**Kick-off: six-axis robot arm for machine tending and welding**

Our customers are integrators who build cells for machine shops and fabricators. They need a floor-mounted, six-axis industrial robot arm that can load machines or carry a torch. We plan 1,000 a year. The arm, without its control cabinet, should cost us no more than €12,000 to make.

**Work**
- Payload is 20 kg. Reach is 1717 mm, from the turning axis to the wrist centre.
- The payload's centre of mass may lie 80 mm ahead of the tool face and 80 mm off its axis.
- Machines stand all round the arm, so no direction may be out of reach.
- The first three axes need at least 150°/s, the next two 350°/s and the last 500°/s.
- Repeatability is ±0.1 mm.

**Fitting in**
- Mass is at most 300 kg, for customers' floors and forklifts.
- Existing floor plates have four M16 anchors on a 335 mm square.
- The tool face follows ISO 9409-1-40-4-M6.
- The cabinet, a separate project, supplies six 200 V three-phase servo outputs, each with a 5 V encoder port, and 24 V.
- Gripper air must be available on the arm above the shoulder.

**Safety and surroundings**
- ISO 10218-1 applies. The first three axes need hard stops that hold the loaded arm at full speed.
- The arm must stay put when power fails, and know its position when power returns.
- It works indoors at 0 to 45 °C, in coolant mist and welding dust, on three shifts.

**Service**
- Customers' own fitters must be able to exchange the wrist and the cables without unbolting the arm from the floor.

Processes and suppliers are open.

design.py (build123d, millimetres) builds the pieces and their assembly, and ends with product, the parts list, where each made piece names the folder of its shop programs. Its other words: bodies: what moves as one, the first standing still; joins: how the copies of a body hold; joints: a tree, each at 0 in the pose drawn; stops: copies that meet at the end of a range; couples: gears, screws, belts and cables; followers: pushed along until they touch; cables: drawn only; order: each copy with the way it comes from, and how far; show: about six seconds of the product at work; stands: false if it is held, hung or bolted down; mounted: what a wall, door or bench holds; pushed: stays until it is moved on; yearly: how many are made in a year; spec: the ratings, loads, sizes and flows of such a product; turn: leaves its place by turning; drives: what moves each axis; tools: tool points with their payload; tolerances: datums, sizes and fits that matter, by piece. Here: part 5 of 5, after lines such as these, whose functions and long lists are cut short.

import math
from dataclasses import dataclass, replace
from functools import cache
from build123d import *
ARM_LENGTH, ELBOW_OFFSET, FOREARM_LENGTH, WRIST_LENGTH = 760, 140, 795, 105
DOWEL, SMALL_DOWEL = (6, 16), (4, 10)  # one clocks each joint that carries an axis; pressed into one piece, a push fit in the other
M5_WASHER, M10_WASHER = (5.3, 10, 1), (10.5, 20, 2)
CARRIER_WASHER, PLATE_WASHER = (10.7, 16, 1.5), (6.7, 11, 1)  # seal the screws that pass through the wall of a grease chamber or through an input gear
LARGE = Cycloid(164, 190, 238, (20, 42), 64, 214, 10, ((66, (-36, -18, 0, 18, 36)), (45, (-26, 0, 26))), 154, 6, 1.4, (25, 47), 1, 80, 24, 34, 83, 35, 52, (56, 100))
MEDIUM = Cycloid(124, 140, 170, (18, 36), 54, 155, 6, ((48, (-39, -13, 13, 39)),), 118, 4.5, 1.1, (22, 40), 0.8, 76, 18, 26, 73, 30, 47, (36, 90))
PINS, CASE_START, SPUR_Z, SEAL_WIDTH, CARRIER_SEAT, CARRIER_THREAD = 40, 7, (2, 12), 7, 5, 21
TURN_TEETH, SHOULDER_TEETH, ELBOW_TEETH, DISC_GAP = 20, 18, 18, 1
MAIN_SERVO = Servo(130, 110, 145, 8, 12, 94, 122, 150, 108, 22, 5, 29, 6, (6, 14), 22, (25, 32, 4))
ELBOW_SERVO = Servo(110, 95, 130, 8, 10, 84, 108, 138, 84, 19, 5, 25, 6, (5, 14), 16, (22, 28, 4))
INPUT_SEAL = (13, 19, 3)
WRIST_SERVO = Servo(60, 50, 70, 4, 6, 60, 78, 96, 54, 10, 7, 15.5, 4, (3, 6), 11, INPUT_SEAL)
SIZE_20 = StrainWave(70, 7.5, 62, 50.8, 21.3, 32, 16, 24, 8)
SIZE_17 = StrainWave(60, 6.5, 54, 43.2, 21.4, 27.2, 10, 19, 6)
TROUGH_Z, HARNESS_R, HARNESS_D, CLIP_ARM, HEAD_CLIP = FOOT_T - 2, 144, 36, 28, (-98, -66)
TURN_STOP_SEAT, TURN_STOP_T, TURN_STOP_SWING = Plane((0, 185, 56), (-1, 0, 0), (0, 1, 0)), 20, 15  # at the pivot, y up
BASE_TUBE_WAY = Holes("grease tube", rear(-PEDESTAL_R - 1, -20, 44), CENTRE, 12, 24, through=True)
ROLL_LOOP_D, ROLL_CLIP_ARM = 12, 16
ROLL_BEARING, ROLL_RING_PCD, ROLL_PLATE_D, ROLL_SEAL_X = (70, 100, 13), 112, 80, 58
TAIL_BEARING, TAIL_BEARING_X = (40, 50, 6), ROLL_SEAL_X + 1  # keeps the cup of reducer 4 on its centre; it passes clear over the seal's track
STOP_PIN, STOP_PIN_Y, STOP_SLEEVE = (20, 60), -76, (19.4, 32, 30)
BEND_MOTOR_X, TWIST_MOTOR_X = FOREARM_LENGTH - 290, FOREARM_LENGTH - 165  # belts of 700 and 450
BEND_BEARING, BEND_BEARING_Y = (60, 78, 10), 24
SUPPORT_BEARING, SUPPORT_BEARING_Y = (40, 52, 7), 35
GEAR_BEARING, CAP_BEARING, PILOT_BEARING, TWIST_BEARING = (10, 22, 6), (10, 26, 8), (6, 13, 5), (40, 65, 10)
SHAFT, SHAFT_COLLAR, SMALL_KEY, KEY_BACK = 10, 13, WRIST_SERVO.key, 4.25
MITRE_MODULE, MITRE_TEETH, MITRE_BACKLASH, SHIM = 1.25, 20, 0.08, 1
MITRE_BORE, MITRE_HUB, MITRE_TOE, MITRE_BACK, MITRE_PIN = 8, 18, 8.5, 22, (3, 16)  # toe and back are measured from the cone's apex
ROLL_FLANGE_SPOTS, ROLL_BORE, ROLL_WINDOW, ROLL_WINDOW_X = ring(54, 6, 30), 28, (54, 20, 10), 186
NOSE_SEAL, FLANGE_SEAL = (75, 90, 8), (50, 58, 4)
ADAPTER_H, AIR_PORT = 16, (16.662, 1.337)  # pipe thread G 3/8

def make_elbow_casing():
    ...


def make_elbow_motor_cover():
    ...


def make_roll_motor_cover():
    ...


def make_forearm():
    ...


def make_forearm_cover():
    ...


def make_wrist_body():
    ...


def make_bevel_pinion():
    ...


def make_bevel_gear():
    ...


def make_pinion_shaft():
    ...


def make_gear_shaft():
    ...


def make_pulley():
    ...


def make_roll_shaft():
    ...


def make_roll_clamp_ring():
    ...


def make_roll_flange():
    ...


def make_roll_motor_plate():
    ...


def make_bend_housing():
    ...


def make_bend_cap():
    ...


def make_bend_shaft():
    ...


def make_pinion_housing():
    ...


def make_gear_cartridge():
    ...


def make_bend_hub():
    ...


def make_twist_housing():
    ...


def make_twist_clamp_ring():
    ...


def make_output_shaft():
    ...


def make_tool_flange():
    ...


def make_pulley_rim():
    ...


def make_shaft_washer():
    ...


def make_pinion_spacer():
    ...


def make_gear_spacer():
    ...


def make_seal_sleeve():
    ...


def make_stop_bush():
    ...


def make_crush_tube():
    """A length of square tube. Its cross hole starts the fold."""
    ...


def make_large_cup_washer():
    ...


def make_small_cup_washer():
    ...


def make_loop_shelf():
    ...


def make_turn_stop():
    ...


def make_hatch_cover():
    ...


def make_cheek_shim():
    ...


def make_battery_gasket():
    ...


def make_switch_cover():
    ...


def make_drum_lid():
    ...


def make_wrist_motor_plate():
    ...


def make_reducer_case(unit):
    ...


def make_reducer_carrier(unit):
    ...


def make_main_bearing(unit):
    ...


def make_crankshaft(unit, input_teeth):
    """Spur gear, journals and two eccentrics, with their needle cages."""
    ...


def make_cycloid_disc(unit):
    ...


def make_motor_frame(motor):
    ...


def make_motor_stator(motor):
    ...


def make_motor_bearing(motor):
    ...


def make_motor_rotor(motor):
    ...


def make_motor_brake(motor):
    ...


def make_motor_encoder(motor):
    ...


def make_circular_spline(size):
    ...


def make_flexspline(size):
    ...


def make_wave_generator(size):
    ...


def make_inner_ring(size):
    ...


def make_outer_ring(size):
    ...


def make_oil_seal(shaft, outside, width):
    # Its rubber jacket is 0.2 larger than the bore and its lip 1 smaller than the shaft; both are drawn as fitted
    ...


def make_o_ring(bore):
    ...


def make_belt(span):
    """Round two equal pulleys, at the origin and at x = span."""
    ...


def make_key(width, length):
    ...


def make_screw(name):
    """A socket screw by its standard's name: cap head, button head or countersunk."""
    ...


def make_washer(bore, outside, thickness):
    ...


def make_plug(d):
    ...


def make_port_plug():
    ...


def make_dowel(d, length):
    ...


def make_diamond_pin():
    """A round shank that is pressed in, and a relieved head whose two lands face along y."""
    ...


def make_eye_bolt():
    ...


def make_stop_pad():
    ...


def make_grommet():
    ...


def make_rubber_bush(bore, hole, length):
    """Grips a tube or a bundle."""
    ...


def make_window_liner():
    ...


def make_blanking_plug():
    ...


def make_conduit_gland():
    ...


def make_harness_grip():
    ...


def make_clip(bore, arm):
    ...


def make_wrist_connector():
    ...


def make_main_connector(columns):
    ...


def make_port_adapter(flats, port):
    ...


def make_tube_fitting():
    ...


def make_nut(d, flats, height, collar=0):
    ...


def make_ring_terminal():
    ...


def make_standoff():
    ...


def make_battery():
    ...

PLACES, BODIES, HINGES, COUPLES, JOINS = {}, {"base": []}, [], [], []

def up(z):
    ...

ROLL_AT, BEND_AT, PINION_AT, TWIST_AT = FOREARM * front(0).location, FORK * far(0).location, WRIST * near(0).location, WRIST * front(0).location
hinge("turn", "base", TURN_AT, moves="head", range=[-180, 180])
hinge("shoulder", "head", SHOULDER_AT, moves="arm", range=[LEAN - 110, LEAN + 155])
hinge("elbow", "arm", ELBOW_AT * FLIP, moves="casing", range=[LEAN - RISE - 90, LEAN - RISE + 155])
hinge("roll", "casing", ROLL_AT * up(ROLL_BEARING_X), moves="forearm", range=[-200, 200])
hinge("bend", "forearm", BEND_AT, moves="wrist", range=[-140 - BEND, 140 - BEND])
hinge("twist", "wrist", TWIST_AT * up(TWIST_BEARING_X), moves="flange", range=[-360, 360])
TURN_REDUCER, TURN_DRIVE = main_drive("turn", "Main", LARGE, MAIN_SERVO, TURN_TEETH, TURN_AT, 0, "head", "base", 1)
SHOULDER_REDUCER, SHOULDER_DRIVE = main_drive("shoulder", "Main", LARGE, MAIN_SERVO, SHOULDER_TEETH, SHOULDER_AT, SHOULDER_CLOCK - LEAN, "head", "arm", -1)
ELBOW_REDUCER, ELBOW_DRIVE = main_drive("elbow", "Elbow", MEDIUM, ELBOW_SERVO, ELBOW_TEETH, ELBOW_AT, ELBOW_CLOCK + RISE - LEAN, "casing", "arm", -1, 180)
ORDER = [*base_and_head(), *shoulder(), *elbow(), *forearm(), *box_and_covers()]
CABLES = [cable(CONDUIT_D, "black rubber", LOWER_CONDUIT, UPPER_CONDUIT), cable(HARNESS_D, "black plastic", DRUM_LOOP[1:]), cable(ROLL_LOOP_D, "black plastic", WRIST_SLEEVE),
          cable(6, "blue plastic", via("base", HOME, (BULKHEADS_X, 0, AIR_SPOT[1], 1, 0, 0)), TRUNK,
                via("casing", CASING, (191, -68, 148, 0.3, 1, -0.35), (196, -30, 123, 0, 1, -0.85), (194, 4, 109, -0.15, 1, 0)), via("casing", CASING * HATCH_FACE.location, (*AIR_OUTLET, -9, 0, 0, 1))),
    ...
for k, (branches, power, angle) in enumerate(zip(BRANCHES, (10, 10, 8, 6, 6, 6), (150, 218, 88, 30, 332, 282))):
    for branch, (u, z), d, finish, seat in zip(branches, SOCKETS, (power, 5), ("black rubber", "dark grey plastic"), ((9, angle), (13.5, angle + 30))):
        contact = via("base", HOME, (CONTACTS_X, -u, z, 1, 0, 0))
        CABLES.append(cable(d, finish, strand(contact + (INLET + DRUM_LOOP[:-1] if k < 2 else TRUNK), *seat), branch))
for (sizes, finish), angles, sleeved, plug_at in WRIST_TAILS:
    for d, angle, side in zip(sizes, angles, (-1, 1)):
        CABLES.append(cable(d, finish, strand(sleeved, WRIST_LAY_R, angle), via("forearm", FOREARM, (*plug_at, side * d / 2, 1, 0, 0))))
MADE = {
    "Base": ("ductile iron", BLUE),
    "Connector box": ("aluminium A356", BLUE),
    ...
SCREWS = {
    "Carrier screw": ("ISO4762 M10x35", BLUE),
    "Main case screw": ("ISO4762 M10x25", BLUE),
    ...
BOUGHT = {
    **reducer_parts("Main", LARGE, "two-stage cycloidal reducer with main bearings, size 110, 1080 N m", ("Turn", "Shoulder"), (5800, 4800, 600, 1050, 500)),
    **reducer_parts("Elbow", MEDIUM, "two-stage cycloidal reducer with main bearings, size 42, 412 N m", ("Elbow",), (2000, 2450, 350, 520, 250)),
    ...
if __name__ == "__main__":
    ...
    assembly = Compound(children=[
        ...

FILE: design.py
        *[at * make_elbow_casing() for at in PLACES["Elbow casing"]],  # Elbow casing
        *[at * make_elbow_motor_cover() for at in PLACES["Elbow motor cover"]],  # Elbow motor cover
        *[at * make_roll_motor_cover() for at in PLACES["Roll motor cover"]],  # Roll motor cover
        *[at * make_roll_motor_plate() for at in PLACES["Roll motor plate"]],  # Roll motor plate
        *[at * make_roll_shaft() for at in PLACES["Roll shaft"]],  # Roll shaft
        *[at * make_roll_clamp_ring() for at in PLACES["Roll clamp ring"]],  # Roll clamp ring
        *[at * make_roll_flange() for at in PLACES["Roll flange"]],  # Roll flange
        *[at * make_forearm() for at in PLACES["Forearm"]],  # Forearm
        *[at * make_forearm_cover() for at in PLACES["Forearm cover"]],  # Forearm cover
        *[at * make_wrist_motor_plate() for at in PLACES["Wrist motor plate"]],  # Wrist motor plate
        *[at * make_pulley() for at in PLACES["Pulley"]],  # Pulley
        *[at * make_pulley_rim() for at in PLACES["Pulley rim"]],  # Pulley rim
        *[at * make_shaft_washer() for at in PLACES["Shaft washer"]],  # Shaft washer
        *[at * make_bend_housing() for at in PLACES["Bend housing"]],  # Bend housing
        *[at * make_bend_cap() for at in PLACES["Bend cap"]],  # Bend cap
        *[at * make_bend_shaft() for at in PLACES["Bend shaft"]],  # Bend shaft
        *[at * make_large_cup_washer() for at in PLACES["Large cup washer"]],  # Large cup washer
        *[at * make_small_cup_washer() for at in PLACES["Small cup washer"]],  # Small cup washer
        *[at * make_cheek_shim() for at in PLACES["Cheek shim"]],  # Cheek shim
        *[at * make_pinion_housing() for at in PLACES["Pinion housing"]],  # Pinion housing
        *[at * make_bevel_pinion() for at in PLACES["Bevel pinion"]],  # Bevel pinion
        *[at * make_bevel_gear() for at in PLACES["Bevel gear"]],  # Bevel gear
        *[at * make_pinion_shaft() for at in PLACES["Pinion shaft"]],  # Pinion shaft
        *[at * make_gear_shaft() for at in PLACES["Gear shaft"]],  # Gear shaft
        *[at * make_bend_hub() for at in PLACES["Bend hub"]],  # Bend hub
        *[at * make_pinion_spacer() for at in PLACES["Pinion spacer"]],  # Pinion spacer
        *[at * make_gear_spacer() for at in PLACES["Gear spacer"]],  # Gear spacer
        *[at * make_gear_cartridge() for at in PLACES["Gear cartridge"]],  # Gear cartridge
        *[at * make_wrist_body() for at in PLACES["Wrist body"]],  # Wrist body
        *[at * make_twist_housing() for at in PLACES["Twist housing"]],  # Twist housing
        *[at * make_twist_clamp_ring() for at in PLACES["Twist clamp ring"]],  # Twist clamp ring
        *[at * make_output_shaft() for at in PLACES["Output shaft"]],  # Output shaft
        *[at * make_tool_flange() for at in PLACES["Tool flange"]],  # Tool flange
        *[at * make_seal_sleeve() for at in PLACES["Seal sleeve"]],  # Seal sleeve
        *[at * make_turn_stop() for at in PLACES["Turn stop"]],  # Turn stop
        *[at * make_stop_bush() for at in PLACES["Stop bush"]],  # Stop bush
        *[at * make_crush_tube() for at in PLACES["Crush tube"]],  # Crush tube
        *[at * make_loop_shelf() for at in PLACES["Loop shelf"]],  # Loop shelf
        *[at * make_hatch_cover() for at in PLACES["Hatch cover"]],  # Hatch cover
        *[at * make_battery_gasket() for at in PLACES["Battery gasket"]],  # Battery gasket
        *[at * make_switch_cover() for at in PLACES["Switch cover"]],  # Switch cover
        *[at * make_drum_lid() for at in PLACES["Drum lid"]],  # Drum lid
        *[at * make_reducer_case(LARGE) for at in PLACES["Main reducer case"]],  # Main reducer case
        *[at * make_reducer_carrier(LARGE) for at in PLACES["Main reducer carrier"]],  # Main reducer carrier
        *[at * make_main_bearing(LARGE) for at in PLACES["Main reducer bearing"]],  # Main reducer bearing
        *[at * make_oil_seal(*LARGE.output_seal) for at in PLACES["Main reducer seal"]],  # Main reducer seal
        *[at * make_cycloid_disc(LARGE) for at in PLACES["Main reducer disc"]],  # Main reducer disc
        *[at * make_o_ring(LARGE.body - 3.2) for at in PLACES["Main case O-ring"]],  # Main case O-ring
        *[at * make_o_ring(LARGE.carrier - 10) for at in PLACES["Main carrier O-ring"]],  # Main carrier O-ring
        *[at * make_oil_seal(LARGE.hub, LARGE.seal, SEAL_WIDTH) for at in PLACES["Main oil seal"]],  # Main oil seal
        *[at * make_reducer_case(MEDIUM) for at in PLACES["Elbow reducer case"]],  # Elbow reducer case
        *[at * make_reducer_carrier(MEDIUM) for at in PLACES["Elbow reducer carrier"]],  # Elbow reducer carrier
        *[at * make_main_bearing(MEDIUM) for at in PLACES["Elbow reducer bearing"]],  # Elbow reducer bearing
        *[at * make_oil_seal(*MEDIUM.output_seal) for at in PLACES["Elbow reducer seal"]],  # Elbow reducer seal
        *[at * make_cycloid_disc(MEDIUM) for at in PLACES["Elbow reducer disc"]],  # Elbow reducer disc
        *[at * make_o_ring(MEDIUM.body - 3.2) for at in PLACES["Elbow case O-ring"]],  # Elbow case O-ring
        *[at * make_o_ring(MEDIUM.carrier - 10) for at in PLACES["Elbow carrier O-ring"]],  # Elbow carrier O-ring
        *[at * make_oil_seal(MEDIUM.hub, MEDIUM.seal, SEAL_WIDTH) for at in PLACES["Elbow oil seal"]],  # Elbow oil seal
        *[at * make_crankshaft(LARGE, TURN_TEETH) for at in PLACES["Turn reducer crankshaft"]],  # Turn reducer crankshaft
        *[at * make_crankshaft(LARGE, SHOULDER_TEETH) for at in PLACES["Shoulder reducer crankshaft"]],  # Shoulder reducer crankshaft
        *[at * make_crankshaft(MEDIUM, ELBOW_TEETH) for at in PLACES["Elbow reducer crankshaft"]],  # Elbow reducer crankshaft
        *[at * make_motor_frame(MAIN_SERVO) for at in PLACES["Main motor frame"]],  # Main motor frame
        *[at * make_motor_stator(MAIN_SERVO) for at in PLACES["Main motor stator"]],  # Main motor stator
        *[at * make_motor_rotor(MAIN_SERVO) for at in PLACES["Main motor rotor"]],  # Main motor rotor
        *[at * make_motor_bearing(MAIN_SERVO) for at in PLACES["Main motor bearing"]],  # Main motor bearing
        *[at * make_motor_brake(MAIN_SERVO) for at in PLACES["Main motor brake"]],  # Main motor brake
        *[at * make_motor_encoder(MAIN_SERVO) for at in PLACES["Main motor encoder"]],  # Main motor encoder
        *[at * make_key(*MAIN_SERVO.key) for at in PLACES["Main key"]],  # Main key
        *[at * make_motor_frame(ELBOW_SERVO) for at in PLACES["Elbow motor frame"]],  # Elbow motor frame
        *[at * make_motor_stator(ELBOW_SERVO) for at in PLACES["Elbow motor stator"]],  # Elbow motor stator
        *[at * make_motor_rotor(ELBOW_SERVO) for at in PLACES["Elbow motor rotor"]],  # Elbow motor rotor
        *[at * make_motor_bearing(ELBOW_SERVO) for at in PLACES["Elbow motor bearing"]],  # Elbow motor bearing
        *[at * make_motor_brake(ELBOW_SERVO) for at in PLACES["Elbow motor brake"]],  # Elbow motor brake
        *[at * make_motor_encoder(ELBOW_SERVO) for at in PLACES["Elbow motor encoder"]],  # Elbow motor encoder
        *[at * make_key(*ELBOW_SERVO.key) for at in PLACES["Elbow key"]],  # Elbow key
        *[at * make_motor_frame(WRIST_SERVO) for at in PLACES["Wrist motor frame"]],  # Wrist motor frame
        *[at * make_motor_stator(WRIST_SERVO) for at in PLACES["Wrist motor stator"]],  # Wrist motor stator
        *[at * make_motor_rotor(WRIST_SERVO) for at in PLACES["Wrist motor rotor"]],  # Wrist motor rotor
        *[at * make_motor_bearing(WRIST_SERVO) for at in PLACES["Wrist motor bearing"]],  # Wrist motor bearing
        *[at * make_motor_brake(WRIST_SERVO) for at in PLACES["Wrist motor brake"]],  # Wrist motor brake
        *[at * make_motor_encoder(WRIST_SERVO) for at in PLACES["Wrist motor encoder"]],  # Wrist motor encoder
        *[at * make_key(*WRIST_SERVO.key) for at in PLACES["Wrist key"]],  # Wrist key
        *[at * make_circular_spline(SIZE_20) for at in PLACES["Large circular spline"]],  # Large circular spline
        *[at * make_flexspline(SIZE_20) for at in PLACES["Large flexspline"]],  # Large flexspline
        *[at * make_wave_generator(SIZE_20) for at in PLACES["Large wave generator"]],  # Large wave generator
        *[at * make_circular_spline(SIZE_17) for at in PLACES["Small circular spline"]],  # Small circular spline
        *[at * make_flexspline(SIZE_17) for at in PLACES["Small flexspline"]],  # Small flexspline
        *[at * make_wave_generator(SIZE_17) for at in PLACES["Small wave generator"]],  # Small wave generator
        *[at * make_inner_ring(ROLL_BEARING) for at in PLACES["Roll bearing inner ring"]],  # Roll bearing inner ring
        *[at * make_outer_ring(ROLL_BEARING) for at in PLACES["Roll bearing outer ring"]],  # Roll bearing outer ring
        *[at * make_inner_ring(BEND_BEARING) for at in PLACES["Bend bearing inner ring"]],  # Bend bearing inner ring
        *[at * make_outer_ring(BEND_BEARING) for at in PLACES["Bend bearing outer ring"]],  # Bend bearing outer ring
        *[at * make_inner_ring(SUPPORT_BEARING) for at in PLACES["Support bearing inner ring"]],  # Support bearing inner ring
        *[at * make_outer_ring(SUPPORT_BEARING) for at in PLACES["Support bearing outer ring"]],  # Support bearing outer ring
        *[at * make_inner_ring(TWIST_BEARING) for at in PLACES["Twist bearing inner ring"]],  # Twist bearing inner ring
        *[at * make_outer_ring(TWIST_BEARING) for at in PLACES["Twist bearing outer ring"]],  # Twist bearing outer ring
        *[at * make_inner_ring(GEAR_BEARING) for at in PLACES["Gear bearing inner ring"]],  # Gear bearing inner ring
        *[at * make_outer_ring(GEAR_BEARING) for at in PLACES["Gear bearing outer ring"]],  # Gear bearing outer ring
        *[at * make_inner_ring(CAP_BEARING) for at in PLACES["Cap bearing inner ring"]],  # Cap bearing inner ring
        *[at * make_outer_ring(CAP_BEARING) for at in PLACES["Cap bearing outer ring"]],  # Cap bearing outer ring
        *[at * make_inner_ring(PILOT_BEARING) for at in PLACES["Pilot bearing inner ring"]],  # Pilot bearing inner ring
        *[at * make_outer_ring(PILOT_BEARING) for at in PLACES["Pilot bearing outer ring"]],  # Pilot bearing outer ring
        *[at * make_inner_ring(GEAR_BEARING) for at in PLACES["Pulley bearing inner ring"]],  # Pulley bearing inner ring
        *[at * make_outer_ring(GEAR_BEARING) for at in PLACES["Pulley bearing outer ring"]],  # Pulley bearing outer ring
        *[at * make_inner_ring(TAIL_BEARING) for at in PLACES["Tail bearing inner ring"]],  # Tail bearing inner ring
        *[at * make_outer_ring(TAIL_BEARING) for at in PLACES["Tail bearing outer ring"]],  # Tail bearing outer ring
        *[at * make_belt(FOREARM_LENGTH - BEND_MOTOR_X) for at in PLACES["Bend belt"]],  # Bend belt
        *[at * make_belt(FOREARM_LENGTH - TWIST_MOTOR_X) for at in PLACES["Twist belt"]],  # Twist belt
        *[at * make_oil_seal(*NOSE_SEAL) for at in PLACES["Nose seal"]],  # Nose seal
        *[at * make_oil_seal(*FLANGE_SEAL) for at in PLACES["Flange seal"]],  # Flange seal
        *[at * make_oil_seal(*INPUT_SEAL) for at in PLACES["Input seal"]],  # Input seal
        *[at * make_oil_seal(*WRIST_SERVO.seal) for at in PLACES["Wrist motor seal"]],  # Wrist motor seal
        *[at * make_oil_seal(*MAIN_SERVO.seal) for at in PLACES["Main motor seal"]],  # Main motor seal
        *[at * make_oil_seal(*ELBOW_SERVO.seal) for at in PLACES["Elbow motor seal"]],  # Elbow motor seal
        *[at * make_dowel(*DOWEL) for at in PLACES["Dowel"]],  # Dowel
        *[at * make_dowel(*SMALL_DOWEL) for at in PLACES["Small dowel"]],  # Small dowel
        *[at * make_diamond_pin() for at in PLACES["Diamond pin"]],  # Diamond pin

        *[at * make_dowel(*MITRE_PIN) for at in PLACES["Gear pin"]],  # Gear pin
        *[at * make_dowel(*STOP_PIN) for at in PLACES["Stop pin"]],  # Stop pin
        *[at * make_window_liner() for at in PLACES["Window liner"]],  # Window liner
        *[at * make_blanking_plug() for at in PLACES["Blanking plug"]],  # Blanking plug
        *[at * make_washer(SHAFT + 0.1, SHAFT_COLLAR, SHIM) for at in PLACES["Shim"]],  # Shim
        *[at * make_washer(4.3, 9, 0.8) for at in PLACES["Tension washer"]],  # Tension washer
        *[at * make_washer(*STOP_SLEEVE) for at in PLACES["Stop sleeve"]],  # Stop sleeve
        *[at * make_stop_pad() for at in PLACES["Stop pad"]],  # Stop pad
        *[at * make_plug(10) for at in PLACES["Grease plug"]],  # Grease plug
        *[at * make_plug(6) for at in PLACES["Small grease plug"]],  # Small grease plug
        *[at * make_eye_bolt() for at in PLACES["Eye bolt"]],  # Eye bolt
        *[at * make_grommet() for at in PLACES["Grommet"]],  # Grommet
        *[at * make_main_connector(4) for at in PLACES["Power connector"]],  # Power connector
        *[at * make_main_connector(6) for at in PLACES["Encoder connector"]],  # Encoder connector
        *[at * make_port_adapter(22, AIR_PORT[0]) for at in PLACES["Air fitting"]],  # Air fitting
        *[at * make_standoff() for at in PLACES["Standoff"]],  # Standoff
        *[at * make_battery() for at in PLACES["Battery"]],  # Battery
        *[at * make_clip(HARNESS_D, CLIP_ARM) for at in PLACES["Harness clip"]],  # Harness clip
        *[at * make_port_adapter(17, 10) for at in PLACES["Grease inlet"]],  # Grease inlet
        *[at * make_tube_fitting() for at in PLACES["Tube fitting"]],  # Tube fitting
        *[at * make_nut(12, 18, 6) for at in PLACES["Bulkhead nut"]],  # Bulkhead nut
        *[at * make_nut(5, 8, 4.7, 1.5) for at in PLACES["Earth nut"]],  # Earth nut
        *[at * make_washer(*M5_WASHER) for at in PLACES["Earth washer"]],  # Earth washer
        *[at * make_ring_terminal() for at in PLACES["Earth terminal"]],  # Earth terminal
        *[at * make_port_plug() for at in PLACES["Port plug"]],  # Port plug
        *[at * make_washer(*CARRIER_WASHER) for at in PLACES["Carrier washer"]],  # Carrier washer
        *[at * make_washer(*PLATE_WASHER) for at in PLACES["Motor plate washer"]],  # Motor plate washer
        *[at * make_washer(*PLATE_WASHER) for at in PLACES["Gear washer"]],  # Gear washer
        *[at * make_washer(*M5_WASHER) for at in PLACES["Neck washer"]],  # Neck washer
        *[at * make_conduit_gland() for at in PLACES["Conduit gland"]],  # Conduit gland
        *[at * make_harness_grip() for at in PLACES["Harness grip"]],  # Harness grip
        *[at * make_clip(ROLL_LOOP_D, ROLL_CLIP_ARM) for at in PLACES["Loop clip"]],  # Loop clip
        *[at * make_wrist_connector() for at in PLACES["Wrist connector"]],  # Wrist connector
        *[at * make_washer(*M10_WASHER) for at in PLACES["Stop washer"]],  # Stop washer
        *[at * make_rubber_bush(ROLL_LOOP_D - 1, ROLL_BORE, 14) for at in PLACES["Cable bush"]],  # Cable bush
        *[at * make_rubber_bush(6, BASE_TUBE_WAY.d, 12) for at in PLACES["Tube bush"]],  # Tube bush
        *[at * make_screw(SCREWS["Carrier screw"][0]) for at in PLACES["Carrier screw"]],  # Carrier screw
        *[at * make_screw(SCREWS["Main case screw"][0]) for at in PLACES["Main case screw"]],  # Main case screw
        *[at * make_screw(SCREWS["Elbow case screw"][0]) for at in PLACES["Elbow case screw"]],  # Elbow case screw
        *[at * make_screw(SCREWS["Main motor screw"][0]) for at in PLACES["Main motor screw"]],  # Main motor screw
        *[at * make_screw(SCREWS["Motor plate screw"][0]) for at in PLACES["Motor plate screw"]],  # Motor plate screw
        *[at * make_screw(SCREWS["Main gear screw"][0]) for at in PLACES["Main gear screw"]],  # Main gear screw
        *[at * make_screw(SCREWS["Elbow gear screw"][0]) for at in PLACES["Elbow gear screw"]],  # Elbow gear screw
        *[at * make_screw(SCREWS["Frame earth screw"][0]) for at in PLACES["Frame earth screw"]],  # Frame earth screw
        *[at * make_screw(SCREWS["Switch cover screw"][0]) for at in PLACES["Switch cover screw"]],  # Switch cover screw
        *[at * make_screw(SCREWS["Clamp ring screw"][0]) for at in PLACES["Clamp ring screw"]],  # Clamp ring screw
        *[at * make_screw(SCREWS["Roll flange screw"][0]) for at in PLACES["Roll flange screw"]],  # Roll flange screw
        *[at * make_screw(SCREWS["Roll spline screw"][0]) for at in PLACES["Roll spline screw"]],  # Roll spline screw
        *[at * make_screw(SCREWS["Roll motor screw"][0]) for at in PLACES["Roll motor screw"]],  # Roll motor screw
        *[at * make_screw(SCREWS["Cup screw"][0]) for at in PLACES["Cup screw"]],  # Cup screw
        *[at * make_screw(SCREWS["Shaft end screw"][0]) for at in PLACES["Shaft end screw"]],  # Shaft end screw
        *[at * make_screw(SCREWS["Neck screw"][0]) for at in PLACES["Neck screw"]],  # Neck screw
        *[at * make_screw(SCREWS["Cheek screw"][0]) for at in PLACES["Cheek screw"]],  # Cheek screw
        *[at * make_screw(SCREWS["Bend spline screw"][0]) for at in PLACES["Bend spline screw"]],  # Bend spline screw
        *[at * make_screw(SCREWS["Wrist motor screw"][0]) for at in PLACES["Wrist motor screw"]],  # Wrist motor screw
        *[at * make_screw(SCREWS["Tension screw"][0]) for at in PLACES["Tension screw"]],  # Tension screw
        *[at * make_screw(SCREWS["Cartridge screw"][0]) for at in PLACES["Cartridge screw"]],  # Cartridge screw
        *[at * make_screw(SCREWS["Hub screw"][0]) for at in PLACES["Hub screw"]],  # Hub screw
        *[at * make_screw(SCREWS["Twist spline screw"][0]) for at in PLACES["Twist spline screw"]],  # Twist spline screw
        *[at * make_screw(SCREWS["Flange screw"][0]) for at in PLACES["Flange screw"]],  # Flange screw
        *[at * make_screw(SCREWS["Twist housing screw"][0]) for at in PLACES["Twist housing screw"]],  # Twist housing screw
        *[at * make_screw(SCREWS["Box screw"][0]) for at in PLACES["Box screw"]],  # Box screw
        *[at * make_screw(SCREWS["Connector plate screw"][0]) for at in PLACES["Connector plate screw"]],  # Connector plate screw
        *[at * make_screw(SCREWS["Panel screw"][0]) for at in PLACES["Panel screw"]],  # Panel screw
        *[at * make_screw(SCREWS["Earth screw"][0]) for at in PLACES["Earth screw"]],  # Earth screw
        *[at * make_screw(SCREWS["Board screw"][0]) for at in PLACES["Board screw"]],  # Board screw
        *[at * make_screw(SCREWS["Holder screw"][0]) for at in PLACES["Holder screw"]],  # Holder screw
        *[at * make_screw(SCREWS["Head cover screw"][0]) for at in PLACES["Head cover screw"]],  # Head cover screw
        *[at * make_screw(SCREWS["Saddle screw"][0]) for at in PLACES["Saddle screw"]],  # Saddle screw
        *[at * make_screw(SCREWS["Shelf screw"][0]) for at in PLACES["Shelf screw"]],  # Shelf screw
        *[at * make_screw(SCREWS["Stop screw"][0]) for at in PLACES["Stop screw"]],  # Stop screw
        *[at * make_screw(SCREWS["Crush tube screw"][0]) for at in PLACES["Crush tube screw"]],  # Crush tube screw
        *[at * make_screw(SCREWS["Gland screw"][0]) for at in PLACES["Gland screw"]],  # Gland screw
        *[at * make_screw(SCREWS["Hatch screw"][0]) for at in PLACES["Hatch screw"]],  # Hatch screw
        *[at * make_screw(SCREWS["Arm cover screw"][0]) for at in PLACES["Arm cover screw"]],  # Arm cover screw
        *[at * make_screw(SCREWS["Motor cover screw"][0]) for at in PLACES["Motor cover screw"]],  # Motor cover screw
        *[at * make_screw(SCREWS["Forearm cover screw"][0]) for at in PLACES["Forearm cover screw"]],  # Forearm cover screw
    ])

product = {
    "name": "Six-axis industrial robot arm, 20 kg, 1717 mm",
    "yearly": 1000,
    "pieces": {**{name: {"folder": name.lower().replace(" ", "_"), "material": material, "finish": finish} for name, (material, finish) in MADE.items()},
               **BOUGHT, **{name: {"bought": standard, "finish": finish} for name, (standard, finish) in SCREWS.items()}},
    "bodies": BODIES,
    # Cap screws are class 12.9 and go in with thread-locker, bearings in aluminium with retaining compound. Neither is listed
    # Liquid gasket seals the forearm, motor and switch covers, the drum's lid, the head cover's edges, and flanges that hold grease without an O-ring. It is not drawn
    "joins": JOINS,
    "joints": HINGES,
    "couples": COUPLES,
    "followers": [{"joint": "turn stop", "between": ["Turn stop-1", "Turning head-1"], "pushed": True}],
    "stops": [{"joint": "turn stop", "at": 2 * TURN_STOP_SWING * k, "between": ["Turn stop-1", f"Crush tube-{k + 1}"]} for k in (0, 1)],
    # Rated torque: the motor's, through its ratio at 80 % (strain wave 75 %), or the reducer's rating if that is lower.
    "drives": [{"joint": "turn", "by": ["Main motor stator-1", "Main motor rotor-1"], "rated": 910, "peak": 2690, "speed": 197, "brake": True},
               {"joint": "shoulder", "by": ["Main motor stator-2", "Main motor rotor-2"], "rated": 1050, "peak": 2690, "speed": 175, "brake": True},
               {"joint": "elbow", "by": ["Elbow motor stator-1", "Elbow motor rotor-1"], "rated": 410, "peak": 1020, "speed": 187, "brake": True},
               {"joint": "roll", "by": ["Wrist motor stator-1", "Wrist motor rotor-1"], "rated": 44, "peak": 96, "speed": 400, "brake": True},
               {"joint": "bend", "by": ["Wrist motor stator-2", "Wrist motor rotor-2"], "rated": 44, "peak": 96, "speed": 400, "brake": True},
               {"joint": "twist", "by": ["Wrist motor stator-3", "Wrist motor rotor-3"], "rated": 21, "peak": 44, "speed": 600, "brake": True, "with": "bend"}],
    "tools": [{"on": "Tool flange-1", "at": list((TWIST_AT * up(WRIST_LENGTH)).position), "payload_kg": 20}],
    "cables": CABLES,
    "order": ORDER,
    "tolerances": {"together": [["Bend hub", "Wrist body"]]},
    "show": [{"move": {"turn": -40, "shoulder": 65, "elbow": 0, "bend": -2}, "seconds": 1.5},
             {"move": {"twist": 90}, "seconds": 0.5},
             {"move": {"turn": 0, "shoulder": 25, "elbow": 15, "roll": 90, "bend": -20}, "seconds": 1.2},
             {"move": {"turn": 60, "shoulder": 55, "elbow": -25, "roll": 180, "bend": -103, "twist": -275}, "seconds": 1.5},
             {"move": {"turn": 0, "shoulder": 0, "elbow": 0, "roll": 0, "bend": 0, "twist": 0}, "seconds": 1.6}],
    "stands": False,
    "mounted": ["Base-1"],
    "spec": {"grams": 268000, "volts": 200, "mates": [["Tool flange-1", "PCD 40"], ["Base-1", "holes 335"]]},
}
